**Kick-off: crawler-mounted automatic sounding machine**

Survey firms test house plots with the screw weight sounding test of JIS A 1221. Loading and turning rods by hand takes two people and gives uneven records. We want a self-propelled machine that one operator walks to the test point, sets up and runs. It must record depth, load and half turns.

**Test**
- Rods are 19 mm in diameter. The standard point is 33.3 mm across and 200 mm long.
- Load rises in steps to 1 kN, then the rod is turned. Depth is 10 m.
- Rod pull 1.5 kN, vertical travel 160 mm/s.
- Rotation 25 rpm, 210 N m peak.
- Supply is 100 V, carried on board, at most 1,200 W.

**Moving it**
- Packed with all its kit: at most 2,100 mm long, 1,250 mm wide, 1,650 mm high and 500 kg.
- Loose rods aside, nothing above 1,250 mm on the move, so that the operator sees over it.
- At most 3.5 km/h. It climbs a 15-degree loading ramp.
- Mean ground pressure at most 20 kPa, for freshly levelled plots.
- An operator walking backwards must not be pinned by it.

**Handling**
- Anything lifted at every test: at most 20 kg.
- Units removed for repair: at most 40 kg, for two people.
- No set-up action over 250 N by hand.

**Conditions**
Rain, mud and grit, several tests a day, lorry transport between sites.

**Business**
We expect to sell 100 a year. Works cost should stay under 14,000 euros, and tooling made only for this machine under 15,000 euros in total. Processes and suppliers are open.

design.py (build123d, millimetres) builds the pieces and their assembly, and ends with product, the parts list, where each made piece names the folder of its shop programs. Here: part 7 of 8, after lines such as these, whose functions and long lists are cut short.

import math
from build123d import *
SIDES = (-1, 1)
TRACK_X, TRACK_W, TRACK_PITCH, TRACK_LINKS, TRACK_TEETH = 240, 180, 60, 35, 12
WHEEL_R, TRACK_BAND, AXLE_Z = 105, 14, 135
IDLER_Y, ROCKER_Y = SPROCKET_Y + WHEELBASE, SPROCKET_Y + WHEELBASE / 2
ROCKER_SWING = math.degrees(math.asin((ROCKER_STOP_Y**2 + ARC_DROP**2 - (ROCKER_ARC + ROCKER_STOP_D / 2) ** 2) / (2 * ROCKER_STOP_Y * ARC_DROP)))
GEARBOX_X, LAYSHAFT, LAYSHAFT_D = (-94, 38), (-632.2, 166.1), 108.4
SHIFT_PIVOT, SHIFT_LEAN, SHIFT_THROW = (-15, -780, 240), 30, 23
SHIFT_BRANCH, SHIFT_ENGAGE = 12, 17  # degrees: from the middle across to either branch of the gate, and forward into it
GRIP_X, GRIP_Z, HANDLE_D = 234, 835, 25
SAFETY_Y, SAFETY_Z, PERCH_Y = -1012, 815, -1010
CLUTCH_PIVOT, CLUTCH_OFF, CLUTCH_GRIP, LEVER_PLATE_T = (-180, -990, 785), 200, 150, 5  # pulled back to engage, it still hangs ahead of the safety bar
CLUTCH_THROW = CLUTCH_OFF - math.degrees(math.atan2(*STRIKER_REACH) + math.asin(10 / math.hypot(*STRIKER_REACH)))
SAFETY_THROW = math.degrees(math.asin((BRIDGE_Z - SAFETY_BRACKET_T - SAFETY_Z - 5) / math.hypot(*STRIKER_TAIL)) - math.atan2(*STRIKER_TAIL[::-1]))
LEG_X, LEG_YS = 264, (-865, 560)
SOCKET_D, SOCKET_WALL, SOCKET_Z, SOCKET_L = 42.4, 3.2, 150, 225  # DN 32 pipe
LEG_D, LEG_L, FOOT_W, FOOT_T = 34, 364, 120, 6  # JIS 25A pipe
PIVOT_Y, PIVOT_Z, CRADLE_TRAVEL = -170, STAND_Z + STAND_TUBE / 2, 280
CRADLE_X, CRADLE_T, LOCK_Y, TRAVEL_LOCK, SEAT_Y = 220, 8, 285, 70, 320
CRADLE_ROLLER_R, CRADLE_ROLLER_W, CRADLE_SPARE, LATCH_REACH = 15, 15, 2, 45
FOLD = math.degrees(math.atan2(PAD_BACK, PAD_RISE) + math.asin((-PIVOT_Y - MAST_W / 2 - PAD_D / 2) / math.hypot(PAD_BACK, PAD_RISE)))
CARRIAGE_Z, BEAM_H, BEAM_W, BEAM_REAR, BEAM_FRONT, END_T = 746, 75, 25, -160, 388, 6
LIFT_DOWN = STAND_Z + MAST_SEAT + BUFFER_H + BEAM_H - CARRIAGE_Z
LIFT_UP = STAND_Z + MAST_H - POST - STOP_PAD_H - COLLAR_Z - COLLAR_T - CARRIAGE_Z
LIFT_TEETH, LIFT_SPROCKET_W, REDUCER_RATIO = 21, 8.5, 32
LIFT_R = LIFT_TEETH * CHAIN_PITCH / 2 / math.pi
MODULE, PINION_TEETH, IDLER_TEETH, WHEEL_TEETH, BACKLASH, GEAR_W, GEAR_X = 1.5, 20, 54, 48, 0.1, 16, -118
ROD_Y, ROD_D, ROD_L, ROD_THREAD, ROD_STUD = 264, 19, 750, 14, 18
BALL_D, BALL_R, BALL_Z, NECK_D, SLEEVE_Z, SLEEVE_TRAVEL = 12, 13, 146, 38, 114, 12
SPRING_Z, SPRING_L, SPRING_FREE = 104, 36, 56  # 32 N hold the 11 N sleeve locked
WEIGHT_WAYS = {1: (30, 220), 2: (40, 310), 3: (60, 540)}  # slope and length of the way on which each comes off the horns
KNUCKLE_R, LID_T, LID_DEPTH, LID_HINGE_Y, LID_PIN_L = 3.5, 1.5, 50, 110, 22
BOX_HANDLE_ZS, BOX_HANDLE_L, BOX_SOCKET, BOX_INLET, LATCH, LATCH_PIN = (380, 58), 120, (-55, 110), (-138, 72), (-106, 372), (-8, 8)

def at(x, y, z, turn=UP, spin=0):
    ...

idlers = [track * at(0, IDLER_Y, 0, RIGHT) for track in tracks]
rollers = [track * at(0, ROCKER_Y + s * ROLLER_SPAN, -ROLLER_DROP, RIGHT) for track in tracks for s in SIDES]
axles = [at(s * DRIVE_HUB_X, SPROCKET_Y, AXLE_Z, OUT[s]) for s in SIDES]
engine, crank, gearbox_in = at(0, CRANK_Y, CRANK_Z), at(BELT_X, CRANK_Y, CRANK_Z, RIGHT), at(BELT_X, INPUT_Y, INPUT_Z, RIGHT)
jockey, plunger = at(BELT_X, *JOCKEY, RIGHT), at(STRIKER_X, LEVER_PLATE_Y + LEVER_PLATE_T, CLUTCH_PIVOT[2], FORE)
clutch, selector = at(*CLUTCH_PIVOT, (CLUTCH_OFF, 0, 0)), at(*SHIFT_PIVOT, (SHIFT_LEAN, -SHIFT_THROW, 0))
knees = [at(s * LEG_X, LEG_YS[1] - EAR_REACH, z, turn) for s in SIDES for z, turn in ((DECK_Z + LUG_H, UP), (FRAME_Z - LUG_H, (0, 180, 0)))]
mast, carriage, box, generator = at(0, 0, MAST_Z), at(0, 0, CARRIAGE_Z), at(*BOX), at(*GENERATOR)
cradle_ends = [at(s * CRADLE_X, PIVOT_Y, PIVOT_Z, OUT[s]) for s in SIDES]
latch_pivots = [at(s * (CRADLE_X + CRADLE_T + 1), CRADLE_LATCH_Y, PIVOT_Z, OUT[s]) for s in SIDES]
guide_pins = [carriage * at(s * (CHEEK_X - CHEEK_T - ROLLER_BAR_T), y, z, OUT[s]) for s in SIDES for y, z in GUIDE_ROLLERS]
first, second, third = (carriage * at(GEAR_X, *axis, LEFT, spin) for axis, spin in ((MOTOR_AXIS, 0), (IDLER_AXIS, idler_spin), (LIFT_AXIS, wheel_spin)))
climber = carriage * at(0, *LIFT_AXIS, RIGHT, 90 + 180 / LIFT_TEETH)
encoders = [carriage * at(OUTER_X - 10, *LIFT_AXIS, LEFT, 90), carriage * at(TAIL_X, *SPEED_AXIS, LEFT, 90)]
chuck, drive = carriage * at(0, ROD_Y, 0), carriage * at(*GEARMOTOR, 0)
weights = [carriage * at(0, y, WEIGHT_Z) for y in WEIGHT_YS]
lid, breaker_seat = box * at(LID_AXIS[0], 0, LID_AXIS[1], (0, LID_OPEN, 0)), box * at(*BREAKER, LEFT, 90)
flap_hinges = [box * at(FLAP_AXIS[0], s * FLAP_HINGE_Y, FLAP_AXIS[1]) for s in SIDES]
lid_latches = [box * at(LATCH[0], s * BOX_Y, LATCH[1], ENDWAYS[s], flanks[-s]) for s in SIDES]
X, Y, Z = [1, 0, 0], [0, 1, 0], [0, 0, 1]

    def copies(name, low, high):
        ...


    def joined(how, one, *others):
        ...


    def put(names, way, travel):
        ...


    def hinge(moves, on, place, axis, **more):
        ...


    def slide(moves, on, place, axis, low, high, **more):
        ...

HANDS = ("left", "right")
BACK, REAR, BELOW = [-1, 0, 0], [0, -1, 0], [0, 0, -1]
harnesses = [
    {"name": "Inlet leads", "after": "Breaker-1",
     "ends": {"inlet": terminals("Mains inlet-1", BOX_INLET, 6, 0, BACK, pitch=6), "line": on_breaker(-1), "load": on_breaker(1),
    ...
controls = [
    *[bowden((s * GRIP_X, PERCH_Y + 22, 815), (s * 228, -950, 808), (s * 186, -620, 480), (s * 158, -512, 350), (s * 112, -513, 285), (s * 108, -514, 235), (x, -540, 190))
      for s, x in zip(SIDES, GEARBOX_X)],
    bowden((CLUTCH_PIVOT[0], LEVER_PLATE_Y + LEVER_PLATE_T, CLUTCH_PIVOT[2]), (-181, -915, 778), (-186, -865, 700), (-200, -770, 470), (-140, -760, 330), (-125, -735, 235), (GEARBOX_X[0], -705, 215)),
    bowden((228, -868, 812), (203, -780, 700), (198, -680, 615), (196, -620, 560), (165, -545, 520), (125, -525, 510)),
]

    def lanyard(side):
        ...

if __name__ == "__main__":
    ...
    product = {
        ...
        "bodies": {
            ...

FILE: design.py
            "bar plunger": ["Bar plunger-1"],
            "left socket": ["Front socket-1", "Tommy boss-1", *copies("Socket ear", 1, 4), "Bolt M10x35-1", "Lock nut M10-1", "Tommy screw-1"],
            "right socket": ["Front socket-2", "Tommy boss-2", *copies("Socket ear", 5, 8), "Bolt M10x35-2", "Lock nut M10-2", "Tommy screw-2"],
            "left leg pin": ["Leg pin-1"],
            "right leg pin": ["Leg pin-2"],
            "left leg": ["Foot plate-1", "Leg tube-1", "Leg cap-1"],
            "right leg": ["Foot plate-2", "Leg tube-2", "Leg cap-2"],
            "carriage": [
                "Outer ring 6004-13", *copies("Lock nut M8", 9, 16), *copies("Cap screw M6x12", 3, 4), "Collar-1", *copies("Guide cheek", 1, 2),
                *copies("Roller bar", 1, 4), *copies("Beam tube", 1, 2), *copies("Beam end", 1, 2), *copies("Clamp lug", 1, 4), *copies("Roller pin", 1, 8),
                *copies("Guide roller hub", 1, 8), *copies("Circlip 8", 1, 8), *copies("End washer 6.2x20x0.5", 1, 4), *copies("Slide pad", 1, 4),
                *copies("Button screw M3x6", 1, 4), "Outer ring 6001-3", *copies("Inner ring 6001", 1, 2), "Idler sleeve-1", "Gear hood-1", "Gear hood side-1",
                *copies("Lift handle", 1, 2), *copies("End washer 4.3x18x2", 1, 4), *copies("Button screw M4x12", 1, 5), "Link socket-1", "Belt hood-1",
                "Belt hood side-1", "Lift cover-1", "Main socket-1", *copies("Button screw M4x10", 1, 14), "Lift base-1", "Hook strip-1", "End switch-1",
                *copies("Side guide", 1, 2), *copies("Button screw M4x8", 1, 6), *copies("Hood spacer", 1, 2), *copies("Locating pin", 1, 2),
                *copies("Button screw M4x16", 1, 6), *copies("Tie mount", 1, 4), "Motor plate-1", *copies("Countersunk screw M5x20", 1, 8), "Reducer-1",
                "Lift motor-1", *copies("Cap screw M6x20", 1, 12), "End washer 6.4x16x1.6-1", "Cap screw M6x35-1", "Outer plate-1", "Depth encoder-1",
                "Steady plate-1", "Tail plate-1", "Speed encoder-1", *copies("Button screw M3x10", 1, 4), "Encoder belt-1", "Chuck plate-1",
                *copies("Weight horn", 1, 2), *copies("Chuck handle", 1, 2), "Chuck housing-1", *copies("Cap screw M6x25", 1, 4), *copies("Shaft seal", 1, 2),
                *copies("Roller outer ring", 1, 2), *copies("Angular outer ring", 1, 2), "Load ring-1", *copies("Strain gauge", 1, 2), "Button screw M4x20-1",
                "Gauge grommet-1", "Pressure plate-1", "Chuck cap-1", "Turn counter-1", "Pedestal-1", *copies("Outer ring 6005", 1, 2), "Gearmotor-1",
                *copies("Bolt M8x100", 1, 4), "Chuck chain-1", "Mud shield-1", "Junction box-1", *copies("Clamp block", 1, 4), *copies("Clamp knob", 1, 4),
                "Main plug-1", *copies("Dowel 4x16", 1, 6), *copies("End washer 8.4x17x2", 5, 8),
                "Terminal box-1", *copies("Terminal box end", 1, 2), *copies("Seam tab", 1, 2), *copies("Cable gland M12", 1, 3), *copies("Cable gland M16", 1, 2),
                *copies("Gland nut M12", 1, 3), *copies("Gland nut M16", 1, 2), *copies("Clinch nut M4", 13, 16), "Distribution block-1", "Lead clip-1", "Nut M4-11", *copies("Shield end", 1, 2),
            ],
            "guide roller 1": ["Guide roller-1"],
            "guide roller 2": ["Guide roller-2"],
            "guide roller 3": ["Guide roller-3"],
            "guide roller 4": ["Guide roller-4"],
            "guide roller 5": ["Guide roller-5"],
            "guide roller 6": ["Guide roller-6"],
            "guide roller 7": ["Guide roller-7"],
            "guide roller 8": ["Guide roller-8"],
            "mast": [
                *copies("Bolt M10x20", 17, 20), "Mast tube-1", "Chain nut strip-1", "Mast foot-1", "Mast cap-1", *copies("Guide post", 1, 2), "Top bar-1",
                *copies("Bar cap", 1, 2), *copies("Switch dog", 1, 2), "Long dog-1", *copies("Guide strip", 1, 2), *copies("Countersunk screw M6x25", 5, 24), *copies("Stop pad", 1, 2),
                "Chain strip-1", "Lift chain-1", *copies("Button screw M5x8", 1, 14), "Mast seat-1", *copies("Stand rail", 1, 2), "Rod guide-1",
                *copies("Pivot bush", 1, 2), *copies("Buffer", 1, 2), "Chain anchor-1", *copies("Countersunk screw M6x16", 1, 7), *copies("Countersunk screw M5x16", 1, 2),
                "Pivot shaft-1", *copies("Cradle roller hub", 1, 2), *copies("Bolt M10x30", 1, 2),
            ],
            **{f"{hand} cradle {part}": [f"Cradle {part}-{k}"] for part in ("roller", "latch") for k, hand in enumerate(HANDS, 1)},
            "lock pin": ["Lock pin-1"],
            "transmission": [
                "Hollow gear-1", *copies("One way clutch", 1, 2), *copies("Gear bush", 1, 2), "Transmission shaft-1", "Circlip 16-1", "Key 4x4x16-1",
                "Inner ring 6001-3", "Reducer input-1", "Depth encoder hub-1",
            ],
            "idler gear": ["Idler gear-1", *copies("Outer ring 6001", 1, 2)],
            "lift sprocket": ["Inner ring 6004-13", "Spacer 20x26x4-1", "Reducer output-1", "Lift sprocket-1", "Circlip 20-1"],
            "lift rotor": ["Lift rotor-1", "Motor pinion-1", "End washer 5.3x20x1.5-1", "Cap screw M5x12-1", "Encoder pulley-1"],
            "speed encoder": ["Speed encoder shaft-1", "Encoder pulley-2"],
            "spindle": [
                "Spindle-1", *copies("Roller inner ring", 1, 2), *copies("Angular inner ring", 1, 2), "Spacer 40.3x48x15-1", "Spindle lock nut-1", "Spindle O ring-1",
                "Spring seat-1", "Key 12x8x28-1", "Chuck sprocket-1", "Circlip 40-1", "Rod-1", "Screw point-1", "Sleeve spring-1", *copies("Chuck ball", 1, 3),
                "Sleeve retainer-1", "Circlip 35-1", "Vane wheel-1",
            ],
            "drive shaft": [
                *copies("Inner ring 6005", 1, 2), "Drive shaft-1", "Chuck clutch-1", "Key 6x6x25-1", "Gearmotor shaft-1", "Spacer 25x31x7-1", "Key 8x7x25-1",
                "Drive sprocket-1", "Circlip 25-1",
            ],
            "sleeve": ["Chuck sleeve-1", "Sleeve bush-1"],
            "weight 1": ["Square weight-1", *copies("Weight handle", 1, 2)],
            "weight 2": ["Square weight-2", *copies("Weight handle", 3, 4)],
            "weight 3": [*copies("Weight handle", 5, 6), "Octagon weight-1"],
            "lid": ["Box lid-1", *copies("Lid leaf", 1, 2), *copies("Lid buffer", 1, 2)],
            "lid latch 1": ["Latch hook-1"],
            "lid latch 2": ["Latch hook-2"],
            "flap": ["Breaker flap-1", *copies("Flap leaf", 1, 2), "Flap knob-1", *copies("Flap magnet", 1, 2), *copies("Button screw M3x6", 29, 33)],
        },
        "joins": [  # welds are MAG fillets on tube and plate, TIG on sheet
            *joined("weld", "Chassis side-1", "Engine bed-1"),
            *joined("weld", "Chassis side-2", "Engine bed-1"),
            *joined("weld", "Rocker shaft-1", *copies("Chassis side", 1, 2)),
            *joined("weld", "Rocker stop-1", "Chassis side-1"),
            *joined("weld", "Rocker stop-2", "Chassis side-1"),
            *joined("weld", "Rocker stop-3", "Chassis side-2"),
            *joined("weld", "Rocker stop-4", "Chassis side-2"),
            *joined("weld", "Tension beam-1", *copies("Chassis side", 1, 2)),
            *joined("weld", "Jockey bracket-1", "Chassis side-2"),
            *joined("weld", "Rear bearer-1", *copies("Chassis side", 1, 2), *copies("Bearer sleeve", 1, 2)),
            *joined("weld", "Front bearer-1", *copies("Chassis side", 1, 2), *copies("Bearer sleeve", 3, 4)),
            *joined("weld", "Handlebar seat-1", "Rear bearer-1", "Left fender-1", "Left handlebar-1"),
            *joined("weld", "Handlebar seat-2", "Rear bearer-1", "Right fender-1", "Right handlebar-1"),
            *joined("weld", "Handle bridge-1", "Left handlebar-1", "Right handlebar-1"),
            *joined("weld", "Lever plate-1", "Handle bridge-1"),
            *joined("weld", "Lamp tab-1", "Handle bridge-1"),
            *joined("weld", "Bumper stay-1", "Bumper-1"),
            *joined("weld", "Bumper stay-2", "Bumper-1"),
            *joined("weld", "Shift gate-1", *copies("Bumper stay", 1, 2)),
            *joined("weld", "Guard stay-1", "Bumper stay-2"),
            *joined("weld", "Track sprocket-1", "Sprocket hub-1"),
            *joined("weld", "Track sprocket-2", "Sprocket hub-2"),
            *joined("weld", "Idler wheel-1", "Idler hub-1"),
            *joined("weld", "Idler wheel-2", "Idler hub-2"),
            *joined("press", "Outer ring 6004-1", "Idler hub-1"),
            *joined("press", "Outer ring 6004-2", "Idler hub-1"),
            *joined("press", "Outer ring 6004-3", "Idler hub-2"),
            *joined("press", "Outer ring 6004-4", "Idler hub-2"),
            *joined("press", "Outer ring 6004-5", "Track roller-1"),
            *joined("press", "Outer ring 6004-6", "Track roller-1"),
            *joined("press", "Outer ring 6004-7", "Track roller-2"),
            *joined("press", "Outer ring 6004-8", "Track roller-2"),
            *joined("press", "Outer ring 6004-9", "Track roller-3"),
            *joined("press", "Outer ring 6004-10", "Track roller-3"),
            *joined("press", "Outer ring 6004-11", "Track roller-4"),
            *joined("press", "Outer ring 6004-12", "Track roller-4"),
            *[[f"Wheel seal-{2 * k + n}", hub, "press"] for k, hub in enumerate([*copies("Idler hub", 1, 2), *copies("Track roller", 1, 4)]) for n in (1, 2)],
            *joined("weld", "Fork cheek-1", "Fork base-1"),
            *joined("weld", "Fork cheek-2", "Fork base-1"),
            *joined("weld", "Fork cheek-3", "Fork base-2"),
            *joined("weld", "Fork cheek-4", "Fork base-2"),
            *joined("press", "Rocker bush-1", "Rocker plate-3"),
            *joined("press", "Rocker bush-2", "Rocker plate-1"),
            *joined("press", "Rocker bush-3", "Rocker plate-2"),
            *joined("press", "Rocker bush-4", "Rocker plate-4"),
            *joined("weld", "Inner rail-1", "Cross tube-1"),
            *joined("weld", "Inner rail-2", "Cross tube-1"),
            *joined("weld", "Cross tube-1", *copies("Frame sleeve", 3, 4)),
            *joined("weld", "Cross tube-2", *copies("Inner rail", 1, 2), *copies("Frame sleeve", 1, 2)),
            *joined("weld", "Cross tube-3", *copies("Inner rail", 1, 2)),
            *joined("weld", "Leg socket-1", "Inner rail-1"),
            *joined("weld", "Leg socket-2", "Inner rail-2"),
            *joined("weld", "End tie-1", "Leg socket-1"),
            *joined("weld", "End tie-2", "Leg socket-2"),
            *joined("weld", "Outer rail-1", "End tie-1"),
            *joined("weld", "Outer rail-2", "End tie-2"),
            *joined("weld", "Arm rail-1", "Cross tube-3"),
            *joined("weld", "Arm rail-2", "Cross tube-3"),
            *joined("weld", "Arm tie-1", "Inner rail-1", "Outer rail-1", "Arm rail-1"),
            *joined("weld", "Arm tie-2", "Inner rail-2", "Outer rail-2", "Arm rail-2"),
            *joined("weld", "Deck-1", *copies("Cross tube", 1, 3), *copies("Inner rail", 1, 2), *copies("Outer rail", 1, 2), *copies("Arm rail", 1, 2), *copies("Arm tie", 1, 2)),
            *joined("weld", "Deck-1", "Cable trough-1", *copies("Trough end", 1, 2)),
            *joined("weld", "Cable trough-1", *copies("Trough end", 1, 2)),
            *joined("weld", "Lifting eye-1", "Outer rail-1"),
            *joined("weld", "Lifting eye-2", "Outer rail-2"),
            *joined("weld", "Lifting eye-3", "Outer rail-1"),
            *joined("weld", "Lifting eye-4", "Outer rail-2"),
            *joined("weld", "Stow post-1", "Inner rail-1"),
            *joined("weld", "Stow post-2", "Inner rail-2"),
            *joined("weld", "Stow post-3", "Deck-1"),
            *joined("weld", "Stow post-4", "Deck-1"),
            *joined("weld", "Stow sleeve-1", "Stow post-1"),
            *joined("weld", "Stow sleeve-2", "Stow post-2"),
            *joined("weld", "Stow sleeve-3", "Stow post-3"),
            *joined("weld", "Stow sleeve-4", "Stow post-4"),
            *joined("weld", "Clamp boss-1", "Leg socket-1"),
            *joined("weld", "Clamp boss-2", "Leg socket-2"),
            *joined("weld", "Clamp boss-3", "Stow sleeve-1"),
            *joined("weld", "Clamp boss-4", "Stow sleeve-2"),
            *joined("weld", "Clamp boss-5", "Stow sleeve-3"),
            *joined("weld", "Clamp boss-6", "Stow sleeve-4"),
            *joined("weld", "Leg lug-1", "Deck-1"),
            *joined("weld", "Leg lug-2", "Inner rail-1", "Arm tie-1"),
            *joined("weld", "Leg lug-3", "Deck-1"),
            *joined("weld", "Leg lug-4", "Inner rail-2", "Arm tie-2"),
            *joined("weld", "Weight rail-1", "Deck-1"),
            *joined("weld", "Weight rail-2", "Deck-1"),
            *joined("weld", "Deck-1", *copies("Weight stop", 1, 2)),
            *joined("weld", "Cradle guide-1", "Deck-1"),
            *joined("weld", "Cradle guide-2", "Deck-1"),
            *joined("weld", "Outrigger-1", "Outer rail-1"),
            *joined("weld", "Outrigger-2", "Outer rail-1"),
            *joined("weld", "Outrigger-3", "Outer rail-1"),
            *joined("weld", "Outrigger-4", "Outer rail-1"),
            *joined("weld", "Generator tray-1", "Outer rail-1", *copies("Outrigger", 3, 4)),
            *joined("weld", "Box tray-1", "Deck-1", *copies("Outrigger", 1, 2)),
            *joined("weld", "Rack side-1", "Deck-1"),
            *joined("weld", "Rack floor-1", "Rack side-1"),
            *joined("weld", "Rod keeper-1", "Rack floor-1"),
            *joined("weld", "Lower rack floor-1", "Deck-1", "Rack side-1"),
            *joined("weld", "Rack back-1", "Deck-1", "Rack side-1"),
            *joined("weld", "Rack side-2", "Deck-1", "Rack floor-1", "Rod keeper-1", "Lower rack floor-1", "Rack back-1"),
            *joined("weld", "Tool pocket-1", "Rack back-1"),
            *joined("weld", "Tool pocket flank-1", "Rack back-1", "Tool pocket-1"),
            *joined("weld", "Pocket cheek-1", "Deck-1", "Rack side-2"),
            *joined("weld", "Pocket floor-1", "Pocket cheek-1"),
            *joined("weld", "Outer pocket cheek-1", "Pocket floor-1"),
            *joined("press", "Clinch nut M6-1", "Deck-1"),  # clinch nuts are squeezed in until the sheet flows into their undercut
            *joined("press", "Clinch nut M6-2", "Deck-1"),
            *joined("press", "Clinch nut M6-3", "Deck-1"),
            *joined("press", "Clinch nut M6-4", "Deck-1"),
            *joined("press", "Clinch nut M5-1", "Deck-1"),
            *joined("press", "Clinch nut M5-2", "Deck-1"),
            *joined("press", "Clinch nut M5-3", "Deck-1"),
            *joined("weld", "Guard face-1", "Guard rim-1"),
            *joined("weld", "Guard back-1", "Guard rim-1"),
            *joined("weld", "Bar striker-1", "Safety bar-1", "Striker pin-1"),
            *joined("clamp", "Bar collar-1", "Safety bar-1"),
            *joined("clamp", "Bar collar-2", "Safety bar-1"),
            *joined("clamp", "Throttle-1", "Right handlebar-1"),
            *joined("clamp", "Lever perch-1", "Left handlebar-1"),
            *joined("clamp", "Lever perch-2", "Right handlebar-1"),
            *joined("press", "Grip-1", "Left handlebar-1"),
            *joined("press", "Grip-2", "Right handlebar-1"),
            *joined("press", "Clutch grip-1", "Clutch lever-1"),
            *joined("weld", "Left rest upright-1", "Rest base-1"),
            *joined("weld", "Right rest upright-1", "Rest base-1"),
            *joined("clamp", "Long trim-1", "Rack side-1"),
            *joined("clamp", "Long trim-2", "Rack side-2"),
            *joined("clamp", "Short trim-1", "Rack back-1"),
            *joined("clamp", "Short trim-2", "Rack side-1"),
            *joined("clamp", "Short trim-3", "Rack side-2"),
            *joined("clamp", "Short trim-4", "Lower rack floor-1"),
            *joined("weld", "Tommy boss-1", "Front socket-1"),
            *joined("weld", "Tommy boss-2", "Front socket-2"),
            *joined("weld", "Socket ear-1", "Front socket-1"),
            *joined("weld", "Socket ear-2", "Front socket-1"),
            *joined("weld", "Socket ear-3", "Front socket-1"),
            *joined("weld", "Socket ear-4", "Front socket-1"),
            *joined("weld", "Socket ear-5", "Front socket-2"),
            *joined("weld", "Socket ear-6", "Front socket-2"),
            *joined("weld", "Socket ear-7", "Front socket-2"),
            *joined("weld", "Socket ear-8", "Front socket-2"),
            *joined("weld", "Leg tube-1", "Foot plate-1"),
            *joined("weld", "Leg tube-2", "Foot plate-2"),
            *joined("press", "Leg cap-1", "Leg tube-1"),
            *joined("press", "Leg cap-2", "Leg tube-2"),
            *joined("weld", "Guide cheek-1", "Collar-1"),
            *joined("weld", "Guide cheek-2", "Collar-1"),
            *joined("weld", "Roller bar-1", "Guide cheek-1"),
            *joined("weld", "Roller bar-2", "Guide cheek-1"),
            *joined("weld", "Roller bar-3", "Guide cheek-2"),
            *joined("weld", "Roller bar-4", "Guide cheek-2"),
            *joined("weld", "Beam tube-1", "Guide cheek-1"),
            *joined("weld", "Beam tube-2", "Guide cheek-2"),
            *joined("weld", "Beam end-1", *copies("Beam tube", 1, 2)),
            *joined("weld", "Beam end-2", *copies("Beam tube", 1, 2)),
            *joined("weld", "Clamp lug-1", "Beam tube-1"),
            *joined("weld", "Clamp lug-2", "Beam tube-2"),
            *joined("weld", "Clamp lug-3", "Beam tube-1"),
            *joined("weld", "Clamp lug-4", "Beam tube-2"),
            *joined("weld", "Locating pin-1", "Beam tube-1"),
            *joined("weld", "Locating pin-2", "Beam tube-2"),
            *joined("snap", "Circlip 8-1", "Roller pin-1"),
            *joined("snap", "Circlip 8-2", "Roller pin-2"),
            *joined("snap", "Circlip 8-3", "Roller pin-3"),
            *joined("snap", "Circlip 8-4", "Roller pin-4"),
            *joined("snap", "Circlip 8-5", "Roller pin-5"),
            *joined("snap", "Circlip 8-6", "Roller pin-6"),
            *joined("snap", "Circlip 8-7", "Roller pin-7"),
            *joined("snap", "Circlip 8-8", "Roller pin-8"),
            *joined("weld", "Chain nut strip-1", "Mast tube-1"),  # at both ends, through the open tube
            *joined("weld", "Mast foot-1", "Mast tube-1"),
            *joined("weld", "Mast cap-1", "Mast tube-1"),
            *joined("weld", "Guide post-1", "Mast tube-1", "Mast foot-1"),
            *joined("weld", "Guide post-2", "Mast tube-1", "Mast foot-1"),
            *joined("weld", "Top bar-1", *copies("Guide post", 1, 2)),
            *joined("weld", "Bar cap-1", "Top bar-1"),
            *joined("weld", "Bar cap-2", "Top bar-1"),
            *joined("weld", "Switch dog-1", "Mast tube-1"),
            *joined("weld", "Switch dog-2", "Mast tube-1"),
            *joined("weld", "Long dog-1", "Mast tube-1"),
            *joined("weld", "Chain anchor-1", "Chain strip-1"),
            *joined("glue", "Stop pad-1", "Top bar-1"),
            *joined("glue", "Stop pad-2", "Top bar-1"),
            *joined("weld", "Stand rail-1", "Mast seat-1"),
            *joined("weld", "Stand rail-2", "Mast seat-1"),
            *joined("weld", "Rod guide-1", *copies("Stand rail", 1, 2)),
            *joined("press", "Pivot bush-1", "Stand rail-1"),
            *joined("press", "Pivot bush-2", "Stand rail-2"),
            *joined("press", "One way clutch-1", "Hollow gear-1"),
            *joined("press", "One way clutch-2", "Hollow gear-1"),
            *joined("press", "Gear bush-1", "Hollow gear-1"),
            *joined("press", "Gear bush-2", "Hollow gear-1"),
            *joined("snap", "Circlip 16-1", "Transmission shaft-1"),
            *joined("press", "Outer ring 6001-1", "Idler gear-1"),
            *joined("press", "Outer ring 6001-2", "Idler gear-1"),
            *joined("weld", "Gear hood side-1", "Gear hood-1"),
            *joined("weld", "Belt hood side-1", "Belt hood-1"),
            *joined("weld", "Lift base-1", "Hook strip-1", *copies("Side guide", 1, 2)),
            *joined("press", "Lift base-1", *copies("Dowel 4x16", 1, 6)),  # m6 in reamed holes
            *joined("glue", "Tie mount-1", "Lift base-1"),
            *joined("glue", "Tie mount-2", "Lift base-1"),
            *joined("glue", "Tie mount-3", "Lift cover-1"),
            *joined("glue", "Distribution block-1", "Terminal box-1"),
            *joined("weld", "Lift cover-1", "Terminal box-1", *copies("Terminal box end", 1, 2), *copies("Seam tab", 1, 2)),
            *joined("weld", "Terminal box-1", *copies("Terminal box end", 1, 2)),
            *[[nut, "Lift cover-1", "press"] for nut in copies("Clinch nut M4", 13, 16)],
            *joined("press", "Outer ring 6001-3", "Outer plate-1"),
            *joined("press", "Inner ring 6001-3", "Transmission shaft-1"),
            *joined("clamp", "Depth encoder hub-1", "Transmission shaft-1"),
            *joined("press", "Outer ring 6004-13", "Steady plate-1"),
            *joined("snap", "Circlip 20-1", "Reducer output-1"),
            *joined("clamp", "Encoder pulley-1", "Lift rotor-1"),
            *joined("clamp", "Encoder pulley-2", "Speed encoder shaft-1"),
            *joined("weld", "Weight horn-1", "Chuck plate-1"),  # stainless on mild steel, here and at the chuck handles: 309L filler
            *joined("weld", "Weight horn-2", "Chuck plate-1"),
            *joined("weld", "Chuck handle-1", "Chuck plate-1"),
            *joined("weld", "Chuck handle-2", "Chuck plate-1"),
            *joined("press", "Shaft seal-1", "Chuck housing-1"),  # its rubber jacket is sold 0.2 to 0.35 over the bore
            *joined("glue", "Strain gauge-1", "Load ring-1"),
            *joined("glue", "Strain gauge-2", "Load ring-1"),
            *joined("press", "Gauge grommet-1", "Chuck housing-1"),
            *joined("press", "Shaft seal-2", "Chuck cap-1"),
            *joined("press", "Outer ring 6005-1", "Pedestal-1"),
            *joined("press", "Outer ring 6005-2", "Pedestal-1"),
            *joined("press", "Chuck clutch-1", "Drive shaft-1"),  # N6 with retaining compound, down on a shoulder; the keys carry the torque
            *joined("glue", "Key 6x6x25-1", "Drive shaft-1"),  # retaining compound
            *joined("snap", "Circlip 25-1", "Drive shaft-1"),
            *joined("snap", "Circlip 40-1", "Spindle-1"),
            *joined("weld", "Vane wheel-1", "Chuck sprocket-1"),
            *joined("press", "Sleeve bush-1", "Chuck sleeve-1"),
            *joined("glue", "Tie mount-4", "Chuck plate-1"),
            *joined("weld", "Mud shield-1", *copies("Shield end", 1, 2)),
            *joined("snap", "Circlip 35-1", "Spindle-1"),
            *joined("weld", "Weight handle-1", "Square weight-1"),
            *joined("weld", "Weight handle-2", "Square weight-1"),
            *joined("weld", "Weight handle-3", "Square weight-2"),
            *joined("weld", "Weight handle-4", "Square weight-2"),
            *joined("weld", "Weight handle-5", "Octagon weight-1"),
            *joined("weld", "Weight handle-6", "Octagon weight-1"),
            *joined("weld", "Earth tab-1", "Box panel-1"),  # earth tabs and studs are stud welded, and capped during coating
            *joined("snap", "Display-1", "Box panel-1"),
            *joined("snap", "Keypad-1", "Box panel-1"),
            *joined("weld", "Box body-1", "Box back-1"),
            *joined("weld", "Tie bar-1", "Box body-1"),
            *joined("weld", "Tie bar-2", "Box body-1"),
            *joined("weld", "Box end-1", "Box back-1", "Box body-1", *copies("Tie bar", 1, 2)),
            *joined("weld", "Earth tab-2", "Box body-1"),
            *joined("weld", "Earth tab-3", "Box body-1"),
            *joined("press", "Clinch nut M4-1", "Box back-1"),
            *joined("press", "Clinch nut M4-2", "Box back-1"),
            *joined("press", "Clinch nut M4-3", "Box back-1"),
            *joined("press", "Clinch nut M4-4", "Box back-1"),
            *joined("press", "Clinch nut M4-5", "Box body-1"),
            *joined("press", "Clinch nut M4-6", "Box body-1"),
            *joined("press", "Clinch nut M4-7", "Box body-1"),
            *joined("press", "Clinch nut M4-8", "Box body-1"),
            *joined("press", "Clinch nut M4-9", "Box body-1"),
            *joined("press", "Clinch nut M4-10", "Box body-1"),
            *joined("press", "Clinch nut M4-11", "Box end-1"),
            *joined("press", "Clinch nut M4-12", "Box end-1"),
            *[[nut, "Box end-1", "press"] for nut in copies("Clinch nut M4", 17, 20)],
            *joined("weld", "Earth tab-4", "Box door-1"),
            *joined("rests", "Generator shell-1", "Generator tray-1"),  # it lifts out of its tray
            *joined("press", "Mains plug-1", "Generator panel-1"),  # plugged in: the outlet's contact springs grip its pins
            *joined("weld", "Box rim-1", "Box body-1", "Box back-1", "Box end-1"),  # these and the box's corner seams are continuous
            *joined("weld", "Box body-1", "Printer well-1", "Breaker bracket-1"),
            *joined("weld", "Box back-1", *copies("Earth stud", 1, 5)),
            *joined("weld", "Earth tab-5", "Box end-1"),
            *joined("weld", "Earth tab-6", "Box tray-1"),
            *joined("weld", "Vent baffle-1", "Box back-1"),
            *joined("press", "Box back-1", *copies("Clinch nut M6", 5, 8)),
            *joined("snap", "Printer-1", "Printer well-1"),
            *joined("glue", "Panel gasket-1", "Box rim-1"),
            *joined("glue", "Box body-1", "Door gasket-1", "Flap gasket-1", *copies("Tie mount", 5, 6)),
            *joined("glue", "Breaker flap-1", *copies("Flap magnet", 1, 2)),
            *joined("weld", "Hinge rail-1", "Box panel-1", *copies("Lid hinge", 1, 2)),
            *joined("weld", "Box lid-1", *copies("Lid leaf", 1, 2)),
            *joined("glue", "Box lid-1", *copies("Lid buffer", 1, 2)),
            *joined("rests", "Rod-2", "Rack floor-1"),
            *joined("rests", "Rod-3", "Rack floor-1"),
            *joined("rests", "Rod-4", "Rack floor-1"),
            *joined("rests", "Rod-5", "Rack floor-1"),
            *joined("rests", "Rod-6", "Rack floor-1"),
            *joined("rests", "Rod-7", *copies("Rod", 2, 3)),
            *joined("rests", "Rod-8", *copies("Rod", 3, 4)),
            *joined("rests", "Rod-9", *copies("Rod", 4, 5)),
            *joined("rests", "Rod-10", *copies("Rod", 5, 6)),
            *joined("rests", "Rod-11", *copies("Rod", 7, 8)),
            *joined("rests", "Rod-15", *copies("Rod", 8, 9)),
            *joined("rests", "Packing board-1", "Fuel tank-1", "Air cleaner and silencer-1"),  # packing for the lorry; it is taken off before the engine is started
        ],
        "joints": [
            *[hinge(f"{hand} sprocket", "carrier", place.position, X) for hand, place in zip(HANDS, axles)],
            *[hinge(f"{hand} idler", "carrier", place.position, X) for hand, place in zip(HANDS, idlers)],
            *[hinge(f"{hand} rocker", "carrier", (s * TRACK_X, ROCKER_Y, AXLE_Z), X, range=[-ROCKER_SWING, ROCKER_SWING], holds_by="load") for hand, s in zip(HANDS, SIDES)],

            *[hinge(f"roller {k + 1}", f"{HANDS[k // 2]} rocker", place.position, X) for k, place in enumerate(rollers)],
            hinge("layshaft", "carrier", (0, *LAYSHAFT), X),
            hinge("gearbox input", "carrier", gearbox_in.position, X),
            hinge("crankshaft", "carrier", crank.position, X),
            hinge("jockey", "carrier", jockey.position, X),
            hinge("selector", "carrier", SHIFT_PIVOT, list(Vector(Y).rotate(Axis.X, SHIFT_LEAN)), range=[0, 2 * SHIFT_THROW], holds_by=["Gearbox-1", "Selector hub-1"]),
            hinge("shift lever", "selector", SHIFT_PIVOT, list(-Plane(selector).x_dir), range=[0, SHIFT_ENGAGE], after={"selector": SHIFT_THROW - SHIFT_BRANCH},
                  holds_by=["Selector hub-1", "Selector pin-1"]),
            hinge("clutch lever", "carrier", CLUTCH_PIVOT, X, range=[-CLUTCH_THROW, 0], holds_by=["Clutch quadrant-1", "Clutch lever-1"]),
            *[hinge(f"{hand} steering lever", "carrier", (s * GRIP_X, PERCH_Y, GRIP_Z - 34), X, range=[-28, 0], holds_by="hand") for hand, s in zip(HANDS, SIDES)],
            hinge("safety bar", "carrier", (0, SAFETY_Y, SAFETY_Z), X, range=[0, SAFETY_THROW], holds_by="hand"),
            slide("bar plunger", "carrier", plunger.position, Y, 0, 20),
            # Leg pins and lock pin stay in until the button that frees their balls is pressed
            *[slide(f"{hand} leg pin", "carrier", place.position, [s, 0, 0], 0, 35, loose=True) for hand, s, place in zip(HANDS, SIDES, knees[1::2])],
            # A socket is pinned when down, and held up by its leg, clamped in the stow sleeve; between the two a hand holds it
            *[hinge(f"{hand} socket", "carrier", place.position, X, range=[0, 90], after={f"{hand} leg": 10}, holds_by="hand") for hand, place in zip(HANDS, knees[::2])],
            *[slide(f"{hand} leg", f"{hand} socket", (s * LEG_X, LEG_YS[1], SOCKET_Z), Z, 0, SOCKET_Z - FOOT_T, comes_out=True, holds_by=[f"Tommy screw-{k + 1}", f"Leg tube-{k + 1}"]) for k, (hand, s) in enumerate(zip(HANDS, SIDES))],
            *[hinge(f"lid latch {k}", "carrier", (place * at(0, *LATCH_PIN)).position, list(Plane(place).x_dir), range=[0, 20], holds_by=[f"Lid latch-{k}", f"Latch hook-{k}"])
              for k, place in enumerate(lid_latches, 1)],
            slide("lid", "carrier", lid.position, Y, 0, LID_PIN_L + 3, loose=True),
            hinge("flap", "carrier", flap_hinges[0].position, REAR, range=[0, 90], holds_by=["Flap hinge-1", "Flap leaf-1"]),
            slide("lock pin", "carrier", (CRADLE_X, LOCK_Y, PIVOT_Z), X, 0, 85, loose=True),
            # The mast tips past centre, so its weight keeps it on either stop, and the lock pin holds it there; the latches keep the cradle forward while hands tip it
            {"name": "cradle", "type": "turn-slide", "on": "carrier", "moves": "mast", "at": [0, PIVOT_Y, PIVOT_Z], "axis": Y, "about": X,
             "range": {"slide": [-CRADLE_SPARE, CRADLE_TRAVEL], "turn": [0, FOLD]}, "after": {"cradle.slide": CRADLE_TRAVEL, "lift": LIFT_DOWN}},
            *[hinge(f"{hand} cradle roller", "mast", place.position, X) for hand, place in zip(HANDS, cradle_ends)],
            *[hinge(f"{hand} cradle latch", "carrier", place.position, X, range=[-25, 0]) for hand, place in zip(HANDS, latch_pivots)],
            slide("carriage", "mast", carriage.position, Z, LIFT_DOWN, LIFT_UP, name="lift"),
            *[hinge(f"guide roller {k + 1}", "carriage", (place * at(0, 0, -35)).position, X) for k, place in enumerate(guide_pins)],
            # The weights only hang by their handles on the horns; they ride with the carriage at work, and are taken off only for folding
            *[slide(f"weight {k}", "carriage", weights[k - 1].position, list(Vector(Y).rotate(Axis.X, slope)), 0, length, loose=True,
                    after={f"weight {n}": way[1] for n, way in WEIGHT_WAYS.items() if n > k}) for k, (slope, length) in WEIGHT_WAYS.items()],
            hinge("lift sprocket", "carriage", climber.position, X),
            hinge("transmission", "carriage", third.position, X),
            hinge("idler gear", "carriage", second.position, X),
            hinge("lift rotor", "carriage", first.position, X),
            hinge("speed encoder", "carriage", encoders[1].position, X),
            hinge("spindle", "carriage", chuck.position, Z, name="chuck"),
            hinge("drive shaft", "carriage", drive.position, Z),
            slide("sleeve", "spindle", (chuck * at(0, 0, BALL_Z)).position, Z, -SLEEVE_TRAVEL, 0),
        ],
        "stops": [
            *[{"joint": f"{hand} rocker", "at": s * ROCKER_SWING, "between": [f"Rocker plate-{k + 1}", f"Rocker stop-{2 * k + n}"]} for k, hand in enumerate(HANDS) for n, s in enumerate(SIDES, 1)],
            {"joint": "safety bar", "at": 0, "between": ["Bar striker-1", "Handle bridge-1"]},
            {"joint": "safety bar", "at": SAFETY_THROW, "between": ["Bar striker-1", "Left bar bracket-1"]},
            {"joint": "clutch lever", "at": -CLUTCH_THROW, "between": ["Clutch lever-1", "Striker pin-1"]},
            {"joint": "lift", "at": LIFT_DOWN, "between": ["Beam tube-1", "Buffer-1"]},
            {"joint": "lift", "at": LIFT_UP, "between": ["Collar-1", "Stop pad-1"]},
            {"joint": "cradle.turn", "at": 0, "between": ["Stand rail-1", "Seat pad-1"]},
            {"joint": "cradle.turn", "at": FOLD, "between": ["Mast tube-1", "Rest pad-1"]},
            *[{"joint": "cradle.slide", "at": end, "between": ["Cradle roller-1", "Cradle guide-1"]} for end in (-CRADLE_SPARE, CRADLE_TRAVEL)],
            *[{"joint": f"{hand} cradle latch", "at": 0, "between": [f"Cradle latch-{k}", "Deck-1"]} for k, hand in enumerate(HANDS, 1)],
            *[{"joint": f"{hand} socket", "at": 0, "between": [f"Front socket-{k + 1}", f"Arm tie-{k + 1}"]} for k, hand in enumerate(HANDS)],
            *[{"joint": f"{hand} socket", "at": 90, "between": [f"Socket ear-{4 * k + 1}", "Deck-1"]} for k, hand in enumerate(HANDS)],
            {"joint": "sleeve", "at": 0, "between": ["Chuck sleeve-1", "Sleeve retainer-1"]},
            {"joint": "sleeve", "at": -SLEEVE_TRAVEL, "between": ["Chuck sleeve-1", "Chuck cap-1"]},
            *[{"joint": f"{hand} leg", "at": SOCKET_Z - FOOT_T, "between": [f"Foot plate-{k + 1}", f"Front socket-{k + 1}"]} for k, hand in enumerate(HANDS)],
        ],
        "couples": [
            {"follows": "lift sprocket", "drive": "lift", "ratio": -math.degrees(1 / LIFT_R), "between": ["Lift sprocket-1", "Lift chain-1"]},
            {"follows": "transmission", "drive": "lift sprocket", "ratio": REDUCER_RATIO, "between": ["Reducer input-1", "Reducer output-1"], "unit": True},
            {"follows": "idler gear", "drive": "transmission", "ratio": -WHEEL_TEETH / IDLER_TEETH, "between": ["Idler gear-1", "Hollow gear-1"]},
            {"follows": "lift rotor", "drive": "idler gear", "ratio": -IDLER_TEETH / PINION_TEETH, "between": ["Motor pinion-1", "Idler gear-1"]},
            {"follows": "speed encoder", "drive": "lift rotor", "between": ["Encoder pulley-2", "Encoder pulley-1"], "belt": "Encoder belt-1"},
            {"follows": "drive shaft", "drive": "chuck", "between": ["Drive sprocket-1", "Chuck sprocket-1"], "belt": "Chuck chain-1"},
            {"follows": "layshaft", "drive": "left sprocket", "ratio": -5, "between": ["Gearbox layshaft-1", "Gearbox axle-1"], "unit": True},
            {"follows": "right sprocket", "drive": "layshaft", "ratio": -1 / 5, "between": ["Gearbox axle-2", "Gearbox layshaft-1"], "unit": True},
            {"follows": "gearbox input", "drive": "layshaft", "ratio": 6, "between": ["Gearbox input-1", "Gearbox layshaft-1"], "unit": True},
            {"follows": "crankshaft", "drive": "gearbox input", "between": ["Engine pulley-1", "Gearbox pulley-1"], "belt": "V belt-1"},
            {"follows": "jockey", "drive": "gearbox input", "between": ["Jockey pulley-1", "Gearbox pulley-1"], "belt": "V belt-1", "crossed": True},  # it runs on the belt's back
            *[{"follows": f"{hand} idler", "drive": f"{hand} sprocket", "between": [f"Idler wheel-{k + 1}", f"Track sprocket-{k + 1}"], "belt": f"Track-{k + 1}"} for k, hand in enumerate(HANDS)],
            *[{"follows": f"roller {k + 1}", "drive": f"{HANDS[k // 2]} sprocket", "between": [f"Track roller-{k + 1}", f"Track sprocket-{k // 2 + 1}"], "belt": f"Track-{k // 2 + 1}"} for k in range(4)],
            *[{"follows": f"guide roller {k + 1}", "drive": "lift", "between": [f"Guide roller-{k + 1}", f"Guide strip-{k // 4 + 1}"], "friction": True} for k in range(8)],
            *[{"follows": f"{hand} cradle roller", "drive": "cradle.slide", "between": [f"Cradle roller-{k}", f"Cradle guide-{k}"], "friction": True} for k, hand in enumerate(HANDS, 1)],
        ],
        "followers": [
            {"joint": "bar plunger", "between": ["Bar plunger-1", "Bar striker-1"], "toward": -1},
            *[{"joint": f"{hand} cradle latch", "between": [f"Cradle latch-{k}", f"Cradle roller-{k}"], "toward": 1} for k, hand in enumerate(HANDS, 1)],
        ],
        "springs": [{"copy": "Sleeve spring-1", "from": ["spindle", [0, ROD_Y, CARRIAGE_Z + SPRING_Z]], "to": ["sleeve", [0, ROD_Y, CARRIAGE_Z + SPRING_Z + SPRING_L]]}],
        "drives": [
            # 2.2 N m x 2.4 x 32 x 0.89 on the sprocket's 53 mm lift the carriage's 1.1 kN and 1.5 kN of pull at 60 Hz; 160 mm/s at 77 Hz, with less pull
            {"joint": "lift", "by": ["Lift motor-1", "Lift rotor-1"], "rated": 2830, "peak": 3300, "speed": 160, "brake": True},
            # 2.2 N m x 40 x 2 x 0.9; 25 rpm at 70 Hz
            {"joint": "chuck", "by": ["Gearmotor-1", "Gearmotor shaft-1"], "rated": 158, "peak": 210, "speed": 150},
            # 6.9 N m x 1.87 x 30 x 0.85, shared by two tracks; 2.8 km/h. A steering lever frees its side's dog clutch
            {"joint": "left sprocket", "by": ["Crankcase-1", "Crankshaft-1"], "rated": 325, "peak": 345, "speed": 385, "brake": True},
        ],
        "tools": [{"on": "Spindle-1", "at": [0, ROD_Y, CARRIAGE_Z + BALL_Z], "payload_kg": 153}],  # 1.5 kN of pull on the rod string
        # The three bearing plates are screwed to the lift base with a mandrel through their seats; each dowel hole is then reamed through both, and the four stay a marked set
        "tolerances": {"together": [["Lift base", plate] for plate in ("Motor plate", "Outer plate", "Steady plate")]},
        "digs": ["Screw point-1", "Rod-1"],
        "harnesses": harnesses,
        "cables": [*controls, *map(lanyard, SIDES)],
        "order": [  # screws in tapped metal get medium thread locker; through bolts have lock nuts or jam nuts
            {"group": "chassis", "steps": [
                {"put": ["Engine bed-1"]},
                put(["Chassis side-1"], [-1, 0, 0], 100),
                put(["Chassis side-2"], [1, 0, 0], 100),
                put(["Rocker shaft-1"], [1, 0, 0], 650),
                put(copies("Rocker stop", 1, 2), [-1, 0, 0], 61),
                put(copies("Rocker stop", 3, 4), [1, 0, 0], 61),
                put(["Tension beam-1"], [1, 0, 0], 650),
                put(["Jockey bracket-1"], [0, 0, 1], 100),
                put(["Rear bearer-1"], [0, 0, 1], 100),
                put(["Front bearer-1"], [0, 0, 1], 100),
                put(copies("Bearer sleeve", 1, 4), [0, 0, 1], 40),
                put(copies("Handlebar seat", 1, 2), [0, 0, 1], 100),
                put(["Left fender-1", "Right fender-1"], [0, -1, 0], 100),
                put(["Left handlebar-1"], [0, 0, 1], 100),
                put(["Right handlebar-1"], [0, 0, 1], 100),
                put(["Handle bridge-1"], [0, 0, 1], 100),
                put(["Lever plate-1"], [0, 0, -1], 100),
                put(["Lamp tab-1"], [0, -1, 0], 100),
            ]},
            {"put": ["@chassis"]},
            {"group": "gearbox", "steps": [
                {"put": ["Gearbox-1", *copies("Gearbox axle", 1, 2), "Gearbox input-1", "Gearbox layshaft-1", "Selector hub-1", "Selector pin-1"]},
                {"put": ["Gearbox pulley-1"], "path": [[30, 0, 0], [0, -60, 60]]},
                put(["End washer 8.4x24x2-1"], [1, 0, 0], 7),
                put(["Bolt M8x16-1"], [1, 0, 0], 21),
            ]},
            put(["@gearbox"], [0, 0, -1], 500),
            put(copies("Bolt M8x16", 2, 4), [-1, 0, 0], 21),
            put(copies("Bolt M8x16", 5, 7), [1, 0, 0], 21),
            {"group": "bumper", "steps": [
                {"put": ["Bumper-1"]},
                put(copies("Bumper stay", 1, 2), [0, 1, 0], 100),
                put(["Shift gate-1"], [0, 0, 1], 100),
                put(["Guard stay-1"], [1, 0, 0], 100),
            ]},
            put(["@bumper"], [0, -1, 0], 300),
            put(copies("Bolt M8x16", 8, 9), [-1, 0, 0], 21),
            put(copies("Bolt M8x16", 10, 11), [1, 0, 0], 21),
            put(["Shift lever-1"], [-0.39073, -0.46025, 0.79718], 120),
            {"group": "sprocket 1", "steps": [
                {"put": ["Sprocket hub-1"]},
                put(["Track sprocket-1"], [-1, 0, 0], 100),
            ]},
            {"group": "sprocket 2", "steps": [
                {"put": ["Sprocket hub-2"]},
                put(["Track sprocket-2"], [1, 0, 0], 100),
            ]},
            put(["@sprocket 1"], [-1, 0, 0], 100),
            put(["@sprocket 2"], [1, 0, 0], 100),
            put(["End washer 10.5x35x3-1"], [-1, 0, 0], 8),
            put(["End washer 10.5x35x3-2"], [1, 0, 0], 8),
            put(["Bolt M10x20-1"], [-1, 0, 0], 25),
            put(["Bolt M10x20-2"], [1, 0, 0], 25),
            {"group": "idler 1", "steps": [
                {"put": ["Idler hub-1"]},
                put(["Idler wheel-1"], [1, 0, 0], 100),
                put(["Wheel axle-1"], [1, 0, 0], 130),
                put(["Outer ring 6004-1", "Inner ring 6004-1"], [-1, 0, 0], 30),
                put(["Outer ring 6004-2", "Inner ring 6004-2"], [1, 0, 0], 30),
                put(["Seal sleeve-1"], [-1, 0, 0], 16),
                put(["Wheel seal-1"], [-1, 0, 0], 16),
                put(["Seal sleeve-2"], [1, 0, 0], 16),
                put(["Wheel seal-2"], [1, 0, 0], 16),
            ]},
            {"group": "idler 2", "steps": [
                {"put": ["Idler hub-2"]},
                put(["Idler wheel-2"], [1, 0, 0], 100),
                put(["Wheel axle-2"], [1, 0, 0], 130),
                put(["Outer ring 6004-3", "Inner ring 6004-3"], [-1, 0, 0], 30),
                put(["Outer ring 6004-4", "Inner ring 6004-4"], [1, 0, 0], 30),
                put(["Seal sleeve-3"], [-1, 0, 0], 16),
                put(["Wheel seal-3"], [-1, 0, 0], 16),
                put(["Seal sleeve-4"], [1, 0, 0], 16),
                put(["Wheel seal-4"], [1, 0, 0], 16),
            ]},
            {"group": "roller 1", "steps": [
                {"put": ["Track roller-1"]},
                put(["Wheel axle-3"], [1, 0, 0], 130),
                put(["Outer ring 6004-5", "Inner ring 6004-5"], [-1, 0, 0], 30),
                put(["Outer ring 6004-6", "Inner ring 6004-6"], [1, 0, 0], 30),
                put(["Seal sleeve-5"], [-1, 0, 0], 16),
                put(["Wheel seal-5"], [-1, 0, 0], 16),
                put(["Seal sleeve-6"], [1, 0, 0], 16),
                put(["Wheel seal-6"], [1, 0, 0], 16),
            ]},
            {"group": "roller 2", "steps": [
                {"put": ["Track roller-2"]},
                put(["Wheel axle-4"], [1, 0, 0], 130),
                put(["Outer ring 6004-7", "Inner ring 6004-7"], [-1, 0, 0], 30),
                put(["Outer ring 6004-8", "Inner ring 6004-8"], [1, 0, 0], 30),
                put(["Seal sleeve-7"], [-1, 0, 0], 16),
                put(["Wheel seal-7"], [-1, 0, 0], 16),
                put(["Seal sleeve-8"], [1, 0, 0], 16),
                put(["Wheel seal-8"], [1, 0, 0], 16),
            ]},
            {"group": "roller 3", "steps": [
                {"put": ["Track roller-3"]},
                put(["Wheel axle-5"], [1, 0, 0], 130),
                put(["Outer ring 6004-9", "Inner ring 6004-9"], [-1, 0, 0], 30),
                put(["Outer ring 6004-10", "Inner ring 6004-10"], [1, 0, 0], 30),
                put(["Seal sleeve-9"], [-1, 0, 0], 16),
                put(["Wheel seal-9"], [-1, 0, 0], 16),
                put(["Seal sleeve-10"], [1, 0, 0], 16),
                put(["Wheel seal-10"], [1, 0, 0], 16),
            ]},
            {"group": "roller 4", "steps": [
                {"put": ["Track roller-4"]},
                put(["Wheel axle-6"], [1, 0, 0], 130),
                put(["Outer ring 6004-11", "Inner ring 6004-11"], [-1, 0, 0], 30),
                put(["Outer ring 6004-12", "Inner ring 6004-12"], [1, 0, 0], 30),
                put(["Seal sleeve-11"], [-1, 0, 0], 16),
                put(["Wheel seal-11"], [-1, 0, 0], 16),
                put(["Seal sleeve-12"], [1, 0, 0], 16),
                put(["Wheel seal-12"], [1, 0, 0], 16),
            ]},
            {"group": "fork 1", "steps": [
                {"put": ["Fork base-1"]},
                put(copies("Fork cheek", 1, 2), [0, 1, 0], 100),
                put(copies("Bolt M12x100", 1, 4), [0, 1, 0], 105),
                put(copies("Nut M12", 1, 4), [0, -1, 0], 110),
                put(copies("Nut M12", 9, 12), [0, -1, 0], 110),
            ]},
            {"group": "fork 2", "steps": [
                {"put": ["Fork base-2"]},
                put(copies("Fork cheek", 3, 4), [0, 1, 0], 100),
                put(copies("Bolt M12x100", 5, 8), [0, 1, 0], 105),
                put(copies("Nut M12", 5, 8), [0, -1, 0], 110),
                put(copies("Nut M12", 13, 16), [0, -1, 0], 110),
            ]},
            put(["@fork 1"], [0, 1, 0], 200),
            put(["@fork 2"], [0, 1, 0], 200),
            put(copies("Nut M12", 17, 24), [0, -1, 0], 35),
            put(["@idler 1"], [0, 1, 0], 200),
            put(["@idler 2"], [0, 1, 0], 200),
            put(["Bolt M10x20-3", "Bolt M10x20-5"], [-1, 0, 0], 25),
            put(["Bolt M10x20-4", "Bolt M10x20-6"], [1, 0, 0], 25),
            put(["Rocker collar-1"], [-1, 0, 0], 200),
            put(["Rocker collar-2"], [1, 0, 0], 200),
            {"group": "rocker 1", "steps": [
                {"put": ["Rocker plate-1"]},
                put(["@roller 1"], [-1, 0, 0], 200),
                put(["@roller 2"], [-1, 0, 0], 200),
                put(["Rocker plate-3"], [-1, 0, 0], 100),
                put(["Bolt M10x20-7", "Bolt M10x20-9"], [-1, 0, 0], 25),
                put(["Bolt M10x20-8", "Bolt M10x20-10"], [1, 0, 0], 25),
                put(["Rocker bush-1"], [-1, 0, 0], 11),
                put(["Rocker bush-2"], [1, 0, 0], 11),
            ]},
            {"group": "rocker 2", "steps": [
                {"put": ["Rocker plate-2"]},
                put(["@roller 3"], [1, 0, 0], 200),
                put(["@roller 4"], [1, 0, 0], 200),
                put(["Rocker plate-4"], [1, 0, 0], 100),
                put(["Bolt M10x20-11", "Bolt M10x20-13"], [-1, 0, 0], 25),
                put(["Bolt M10x20-12", "Bolt M10x20-14"], [1, 0, 0], 25),
                put(["Rocker bush-3"], [-1, 0, 0], 11),
                put(["Rocker bush-4"], [1, 0, 0], 11),
            ]},
            put(["@rocker 1"], [-1, 0, 0], 200),
            put(["@rocker 2"], [1, 0, 0], 200),
            put(["End washer 10.5x35x3-3"], [-1, 0, 0], 8),
            put(["End washer 10.5x35x3-4"], [1, 0, 0], 8),
            put(["Bolt M10x20-15"], [-1, 0, 0], 25),
            put(["Bolt M10x20-16"], [1, 0, 0], 25),
            {"put": copies("Track", 1, 2), "in_place": "wound"},  # endless: laid over the wheels while the idler is screwed back
            {"group": "white frame", "steps": [
                {"put": ["Cross tube-1"]},
                put(["Inner rail-1"], [-1, 0, 0], 100),
                put(["Inner rail-2"], [1, 0, 0], 100),
                put(copies("Cross tube", 2, 3), [0, 0, 1], 100),
                put(copies("Frame sleeve", 1, 4), [0, 0, 1], 40),
                put(copies("Leg socket", 1, 2), [0, 0, 1], 250),
                put(copies("End tie", 1, 2), [0, 0, 1], 100),
                put(["Outer rail-1"], [-1, 0, 0], 100),
                put(["Outer rail-2"], [1, 0, 0], 100),
                put(copies("Arm rail", 1, 2), [0, 0, 1], 100),
                put(copies("Arm tie", 1, 2), [0, 0, 1], 100),
                put(["Deck-1"], [0, 0, 1], 100),
                put(["Cable trough-1"], [0, 0, 1], 200),
                put(copies("Trough end", 1, 2), [0, 0, 1], 200),
                put(["Lifting eye-1", "Lifting eye-3"], [-1, 0, 0], 100),
                put(["Lifting eye-2", "Lifting eye-4"], [1, 0, 0], 100),
                put(copies("Stow post", 1, 4), [0, 0, 1], 100),
                put(copies("Stow sleeve", 1, 4), [0, 0, 1], 100),
                put(copies("Clamp boss", 1, 2), [0, 1, 0], 10),
                put(copies("Clamp boss", 3, 6), [0, 0, 1], 10),
                put(["Leg lug-1", "Leg lug-3"], [0, 0, 1], 60),
                put(["Leg lug-2", "Leg lug-4"], [0, 0, -1], 60),
                put(copies("Weight rail", 1, 2), [0, 0, 1], 100),
                put(copies("Weight stop", 1, 2), [0, 0, 1], 100),
                put(copies("Cradle guide", 1, 2), [0, 0, 1], 100),
                put(copies("Outrigger", 1, 2), [-1, 0, 0], 100),
                put(copies("Outrigger", 3, 4), [0, 0, -1], 100),
                put(["Generator tray-1"], [0, 0, 1], 100),
                put(["Box tray-1"], [0, 0, 1], 100),
                put(["Earth tab-6"], [0, 1, 0], 16),
                put(["Rack side-1"], [0, 0, 1], 100),
                put(["Rack floor-1"], [1, 0, 0], 200),
                put(["Rod keeper-1"], [1, 0, 0], 200),
                put(["Lower rack floor-1"], [1, 0, 0], 200),
                put(["Rack back-1"], [1, 0, 0], 200),
                put(["Rack side-2"], [1, 0, 0], 100),
                put(["Tool pocket-1"], [-0.1189, -0.96834, 0.21951], 100),
                put(["Tool pocket flank-1"], [-0.1189, -0.96834, 0.21951], 120),
                put(["Pocket cheek-1"], [1, 0, 0], 100),
                put(["Pocket floor-1"], [1, 0, 0], 100),
                put(["Outer pocket cheek-1"], [1, 0, 0], 100),
                put(copies("Clinch nut M6", 1, 4), [0, 0, -1], 40),
                put(copies("Clinch nut M5", 1, 3), [0, 0, -1], 40),
            ]},
            put(["@white frame"], [0, 0, 1], 900),
            put(copies("Bolt M8x70", 1, 4), [0, 0, 1], 75),
            put(copies("End washer 8.4x24x2", 2, 5), [0, 0, -1], 20),
            put(copies("Lock nut M8", 1, 4), [0, 0, -1], 20),
            put(["Crankcase-1", "Crankshaft-1", "Fan shroud-1", "Starter grip-1"], [0, 0, 1], 250),
            put(copies("End washer 8.4x17x2", 1, 4), [0, 0, 1], 200),
            put(copies("Bolt M8x25", 1, 4), [0, 0, 1], 30),
            put(["Fuel tank-1", "Fuel cap-1"], [0, 0, 1], 100),
            put(["Engine pulley-1"], [1, 0, 0], 30),
            put(["End washer 8.4x24x2-6"], [1, 0, 0], 7),
            {"put": ["Bolt M8x16-12"], "path": [[20, 0, 0], [0, 0, 550]]},
            put(["Jockey hub-1", "Jockey pulley-1"], [0, -1, 0], 80),
            put(["Button screw M10x25-1"], [1, 0, 0], 30),
            {"put": ["V belt-1"], "in_place": "wound"},  # endless: laid over the pulleys while the jockey is slid back
            {"group": "belt guard", "steps": [
                {"put": ["Guard rim-1"]},
                put(["Guard face-1"], [1, 0, 0], 100),
                put(["Guard back-1"], [-1, 0, 0], 100),
            ]},
            put(["@belt guard"], [0, 0, 1], 250),
            put(copies("Cap screw M6x8", 1, 2), [0, 0, 1], 13),
            put(copies("Cap screw M6x8", 3, 4), [0, -1, 0], 13),
            put(["Air cleaner and silencer-1"], [0, 0, 1], 100),
            put(["Shelf-1"], [0, 0, 1], 100),
            {"group": "safety bar", "steps": [
                {"put": ["Safety bar-1"]},
                put(["Bar striker-1"], [-1, 0, 0], 40),
                put(["Striker pin-1"], [-1, 0, 0], 50),
                put(["Left bar bracket-1"], [-1, 0, 0], 120),
                put(["Right bar bracket-1"], [1, 0, 0], 120),
                put(["Bar collar-1"], [-1, 0, 0], 40),
                put(["Bar collar-2"], [1, 0, 0], 40),
            ]},
            put(["@safety bar"], [0, 0, -1], 100),
            put(copies("Bolt M8x30", 1, 2), [0, 0, -1], 35),
            put(copies("Lock nut M8", 5, 6), [0, 0, 1], 20),
            put(["Throttle-1"], [-0.06718, 0.70229, 0.70871], 40),
            put(["Throttle strap-1"], [0.06718, -0.70229, -0.70871], 40),
            put([*copies("Lever perch", 1, 2), *copies("Steering lever", 1, 2)], [0, -1, 0], 200),
            put(copies("Grip", 1, 2), [0, -1, 0], 150),
            {"put": ["Clutch quadrant-1", "Clutch lever-1"], "path": [[60, 0, 0], [0, 0, -200]]},
            put(["Clutch grip-1"], list(Plane(clutch).z_dir), 70),
            put(copies("Cap screw M6x12", 1, 2), [0, 1, 0], 17),
            put(["Plunger barrel-1", "Bar plunger-1"], [0, 1, 0], 50),
            {"group": "mast rest", "steps": [
                {"put": ["Rest base-1"]},
                put(["Left rest upright-1"], [0, 0, 1], 100),
                put(["Right rest upright-1"], [0, 0, 1], 100),
                put(["Rest pad-1"], [0, 1, 0], 100),
                put(["Button screw M8x25-1"], [-1, 0, 0], 30),
                put(["Button screw M8x25-2"], [1, 0, 0], 30),
                put(copies("Bolt M6x16", 1, 2), [0, 0.37461, 0.92718], 21),
                put(copies("Lock nut M6", 1, 2), [0, -0.37461, -0.92718], 20),
            ]},
            put(["@mast rest"], [0, 0, 1], 100),
            {"put": copies("Bolt M8x30", 3, 4), "path": [[0, 0, -90], [0, -250, 0]]},
            put(copies("Lock nut M8", 7, 8), [0, 0, 1], 20),
            put(copies("Long trim", 1, 2), [0, 0, 1], 100),
            put(["Short trim-1"], [0.02675, 0.21788, 0.97561], 21),
            put(copies("Short trim", 2, 3), [0.08155, 0.66414, 0.74314], 21),
            put(["Short trim-4"], [0.08155, 0.66414, 0.74314], 21),
            put(copies("Seat pad", 1, 2), [0, 0, 1], 100),
            put(copies("Countersunk screw M6x25", 1, 4), [0, 0, 1], 30),
            {"group": "leg socket 1", "steps": [
                {"put": ["Front socket-1"]},
                put(["Tommy boss-1"], [0, 1, 0], 10),
                put(copies("Socket ear", 1, 4), [0, -1, 0], 100),
            ]},
            {"group": "leg socket 2", "steps": [
                {"put": ["Front socket-2"]},
                put(["Tommy boss-2"], [0, 1, 0], 10),
                put(copies("Socket ear", 5, 8), [0, -1, 0], 100),
            ]},
            put(["@leg socket 1"], [0, 1, 0], 150),
            put(["@leg socket 2"], [0, 1, 0], 150),
            put(copies("Bolt M10x35", 1, 2), [1, 0, 0], 40),
            put(copies("Lock nut M10", 1, 2), [-1, 0, 0], 20),
            put(["Leg pin-1"], [-1, 0, 0], 35),
            put(["Leg pin-2"], [1, 0, 0], 35),
            {"group": "leg 1", "steps": [
                {"put": ["Foot plate-1"]},
                put(["Leg tube-1"], [0, 0, 1], 100),
                put(["Leg cap-1"], [0, 0, 1], 100),
            ]},
            {"group": "leg 2", "steps": [
                {"put": ["Foot plate-2"]},
                put(["Leg tube-2"], [0, 0, 1], 100),
                put(["Leg cap-2"], [0, 0, 1], 100),
            ]},
            put(["@leg 1"], [0, 0, -1], 400),
            put(["@leg 2"], [0, 0, -1], 400),
            {"put": copies("Wing screw M8x20", 1, 2), "path": [[0, 17, 0], [0, 0, 150]]},
            put(copies("Tommy screw", 1, 2), [0, 1, 0], 30),
            put(copies("Wing screw M8x20", 3, 6), [0, 0, 1], 21),
            {"group": "carriage", "steps": [
                {"put": ["Collar-1"]},
                put(copies("Guide cheek", 1, 2), [0, 0, -1], 100),
                put(copies("Roller bar", 1, 2), [1, 0, 0], 45),
                put(copies("Roller bar", 3, 4), [-1, 0, 0], 45),
                put(["Beam tube-1"], [-1, 0, 0], 100),
                put(["Beam tube-2"], [1, 0, 0], 100),
                put(copies("Beam end", 1, 2), [0, 0, -1], 100),
                put(["Clamp lug-1", "Clamp lug-3"], [-1, 0, 0], 100),
                put(["Clamp lug-2", "Clamp lug-4"], [1, 0, 0], 100),
                put(copies("Locating pin", 1, 2), [0, 0, 1], 20),
                put(copies("Roller pin", 1, 4), [1, 0, 0], 40),
                put(copies("Roller pin", 5, 8), [-1, 0, 0], 40),
                put(copies("Lock nut M8", 9, 12), [-1, 0, 0], 40),
                put(copies("Lock nut M8", 13, 16), [1, 0, 0], 40),
                put([*copies("Guide roller hub", 1, 4), *copies("Guide roller", 1, 4)], [1, 0, 0], 25),
                put([*copies("Guide roller hub", 5, 8), *copies("Guide roller", 5, 8)], [-1, 0, 0], 25),
                put(copies("Circlip 8", 1, 4), [1, 0, 0], 6),
                put(copies("Circlip 8", 5, 8), [-1, 0, 0], 6),
                put(copies("End washer 6.2x20x0.5", 1, 2), [1, 0, 0], 70),
                put(copies("End washer 6.2x20x0.5", 3, 4), [-1, 0, 0], 70),
                put(copies("Slide pad", 1, 2), [1, 0, 0], 70),
                put(copies("Slide pad", 3, 4), [-1, 0, 0], 70),
            ]},
            {"group": "chain strip", "steps": [
                {"put": ["Chain strip-1"]},
                put(["Chain anchor-1"], [0, -1, 0], 30),
            ]},
            {"group": "mast", "steps": [
                {"put": ["Mast tube-1"]},
                put(["Chain nut strip-1"], [0, 0, -1], 1100),
                put(["Mast foot-1"], [0, 0, -1], 100),
                put(["Mast cap-1"], [0, 0, 1], 100),
                put(["Guide post-1"], [-1, 0, 0], 100),
                put(["Guide post-2"], [1, 0, 0], 100),
                put(["Top bar-1"], [0, 0, 1], 100),
                put(["Bar cap-1"], [-1, 0, 0], 100),
                put(["Bar cap-2"], [1, 0, 0], 100),
                put([*copies("Switch dog", 1, 2), "Long dog-1"], [0, -1, 0], 100),
                put(["Guide strip-1"], [-1, 0, 0], 100),
                put(["Guide strip-2"], [1, 0, 0], 100),
                put(copies("Countersunk screw M6x25", 5, 14), [-1, 0, 0], 30),
                put(copies("Countersunk screw M6x25", 15, 24), [1, 0, 0], 30),
                put(copies("Stop pad", 1, 2), [0, 0, -1], 20),
                put(["@chain strip"], [0, -1, 0], 100),
                put(copies("Countersunk screw M6x16", 1, 7), [0, -1, 0], 21),
                put(copies("Countersunk screw M5x16", 1, 2), [0, -1, 0], 21),
                {"put": ["Lift chain-1"], "in_place": "wound"},  # hung on the anchor by its connecting link
                put(copies("Button screw M5x8", 1, 14), [0, -1, 0], 21),
                put(["@carriage"], [0, 0, -1], 700),
            ]},
            {"group": "stand", "steps": [
                {"put": ["Mast seat-1"]},
                put(["Stand rail-1"], [-1, 0, 0], 100),
                put(["Stand rail-2"], [1, 0, 0], 100),
                put(["Rod guide-1"], [0, 0, 1], 100),
                put(["Pivot bush-1"], [-1, 0, 0], 65),
                put(["Pivot bush-2"], [1, 0, 0], 65),
                put(copies("Buffer", 1, 2), [0, 0, 1], 15),
                put(["@mast"], [0, 0, 1], 100),
                put(copies("Bolt M10x20", 17, 20), [0, 0, -1], 25),
                put(["Pivot shaft-1"], [1, 0, 0], 500),
            ]},
            put(["@stand"], [0, 0, 1], 300),
            put(["Cradle roller hub-1", "Cradle roller-1"], [-1, 0, 0], 20),
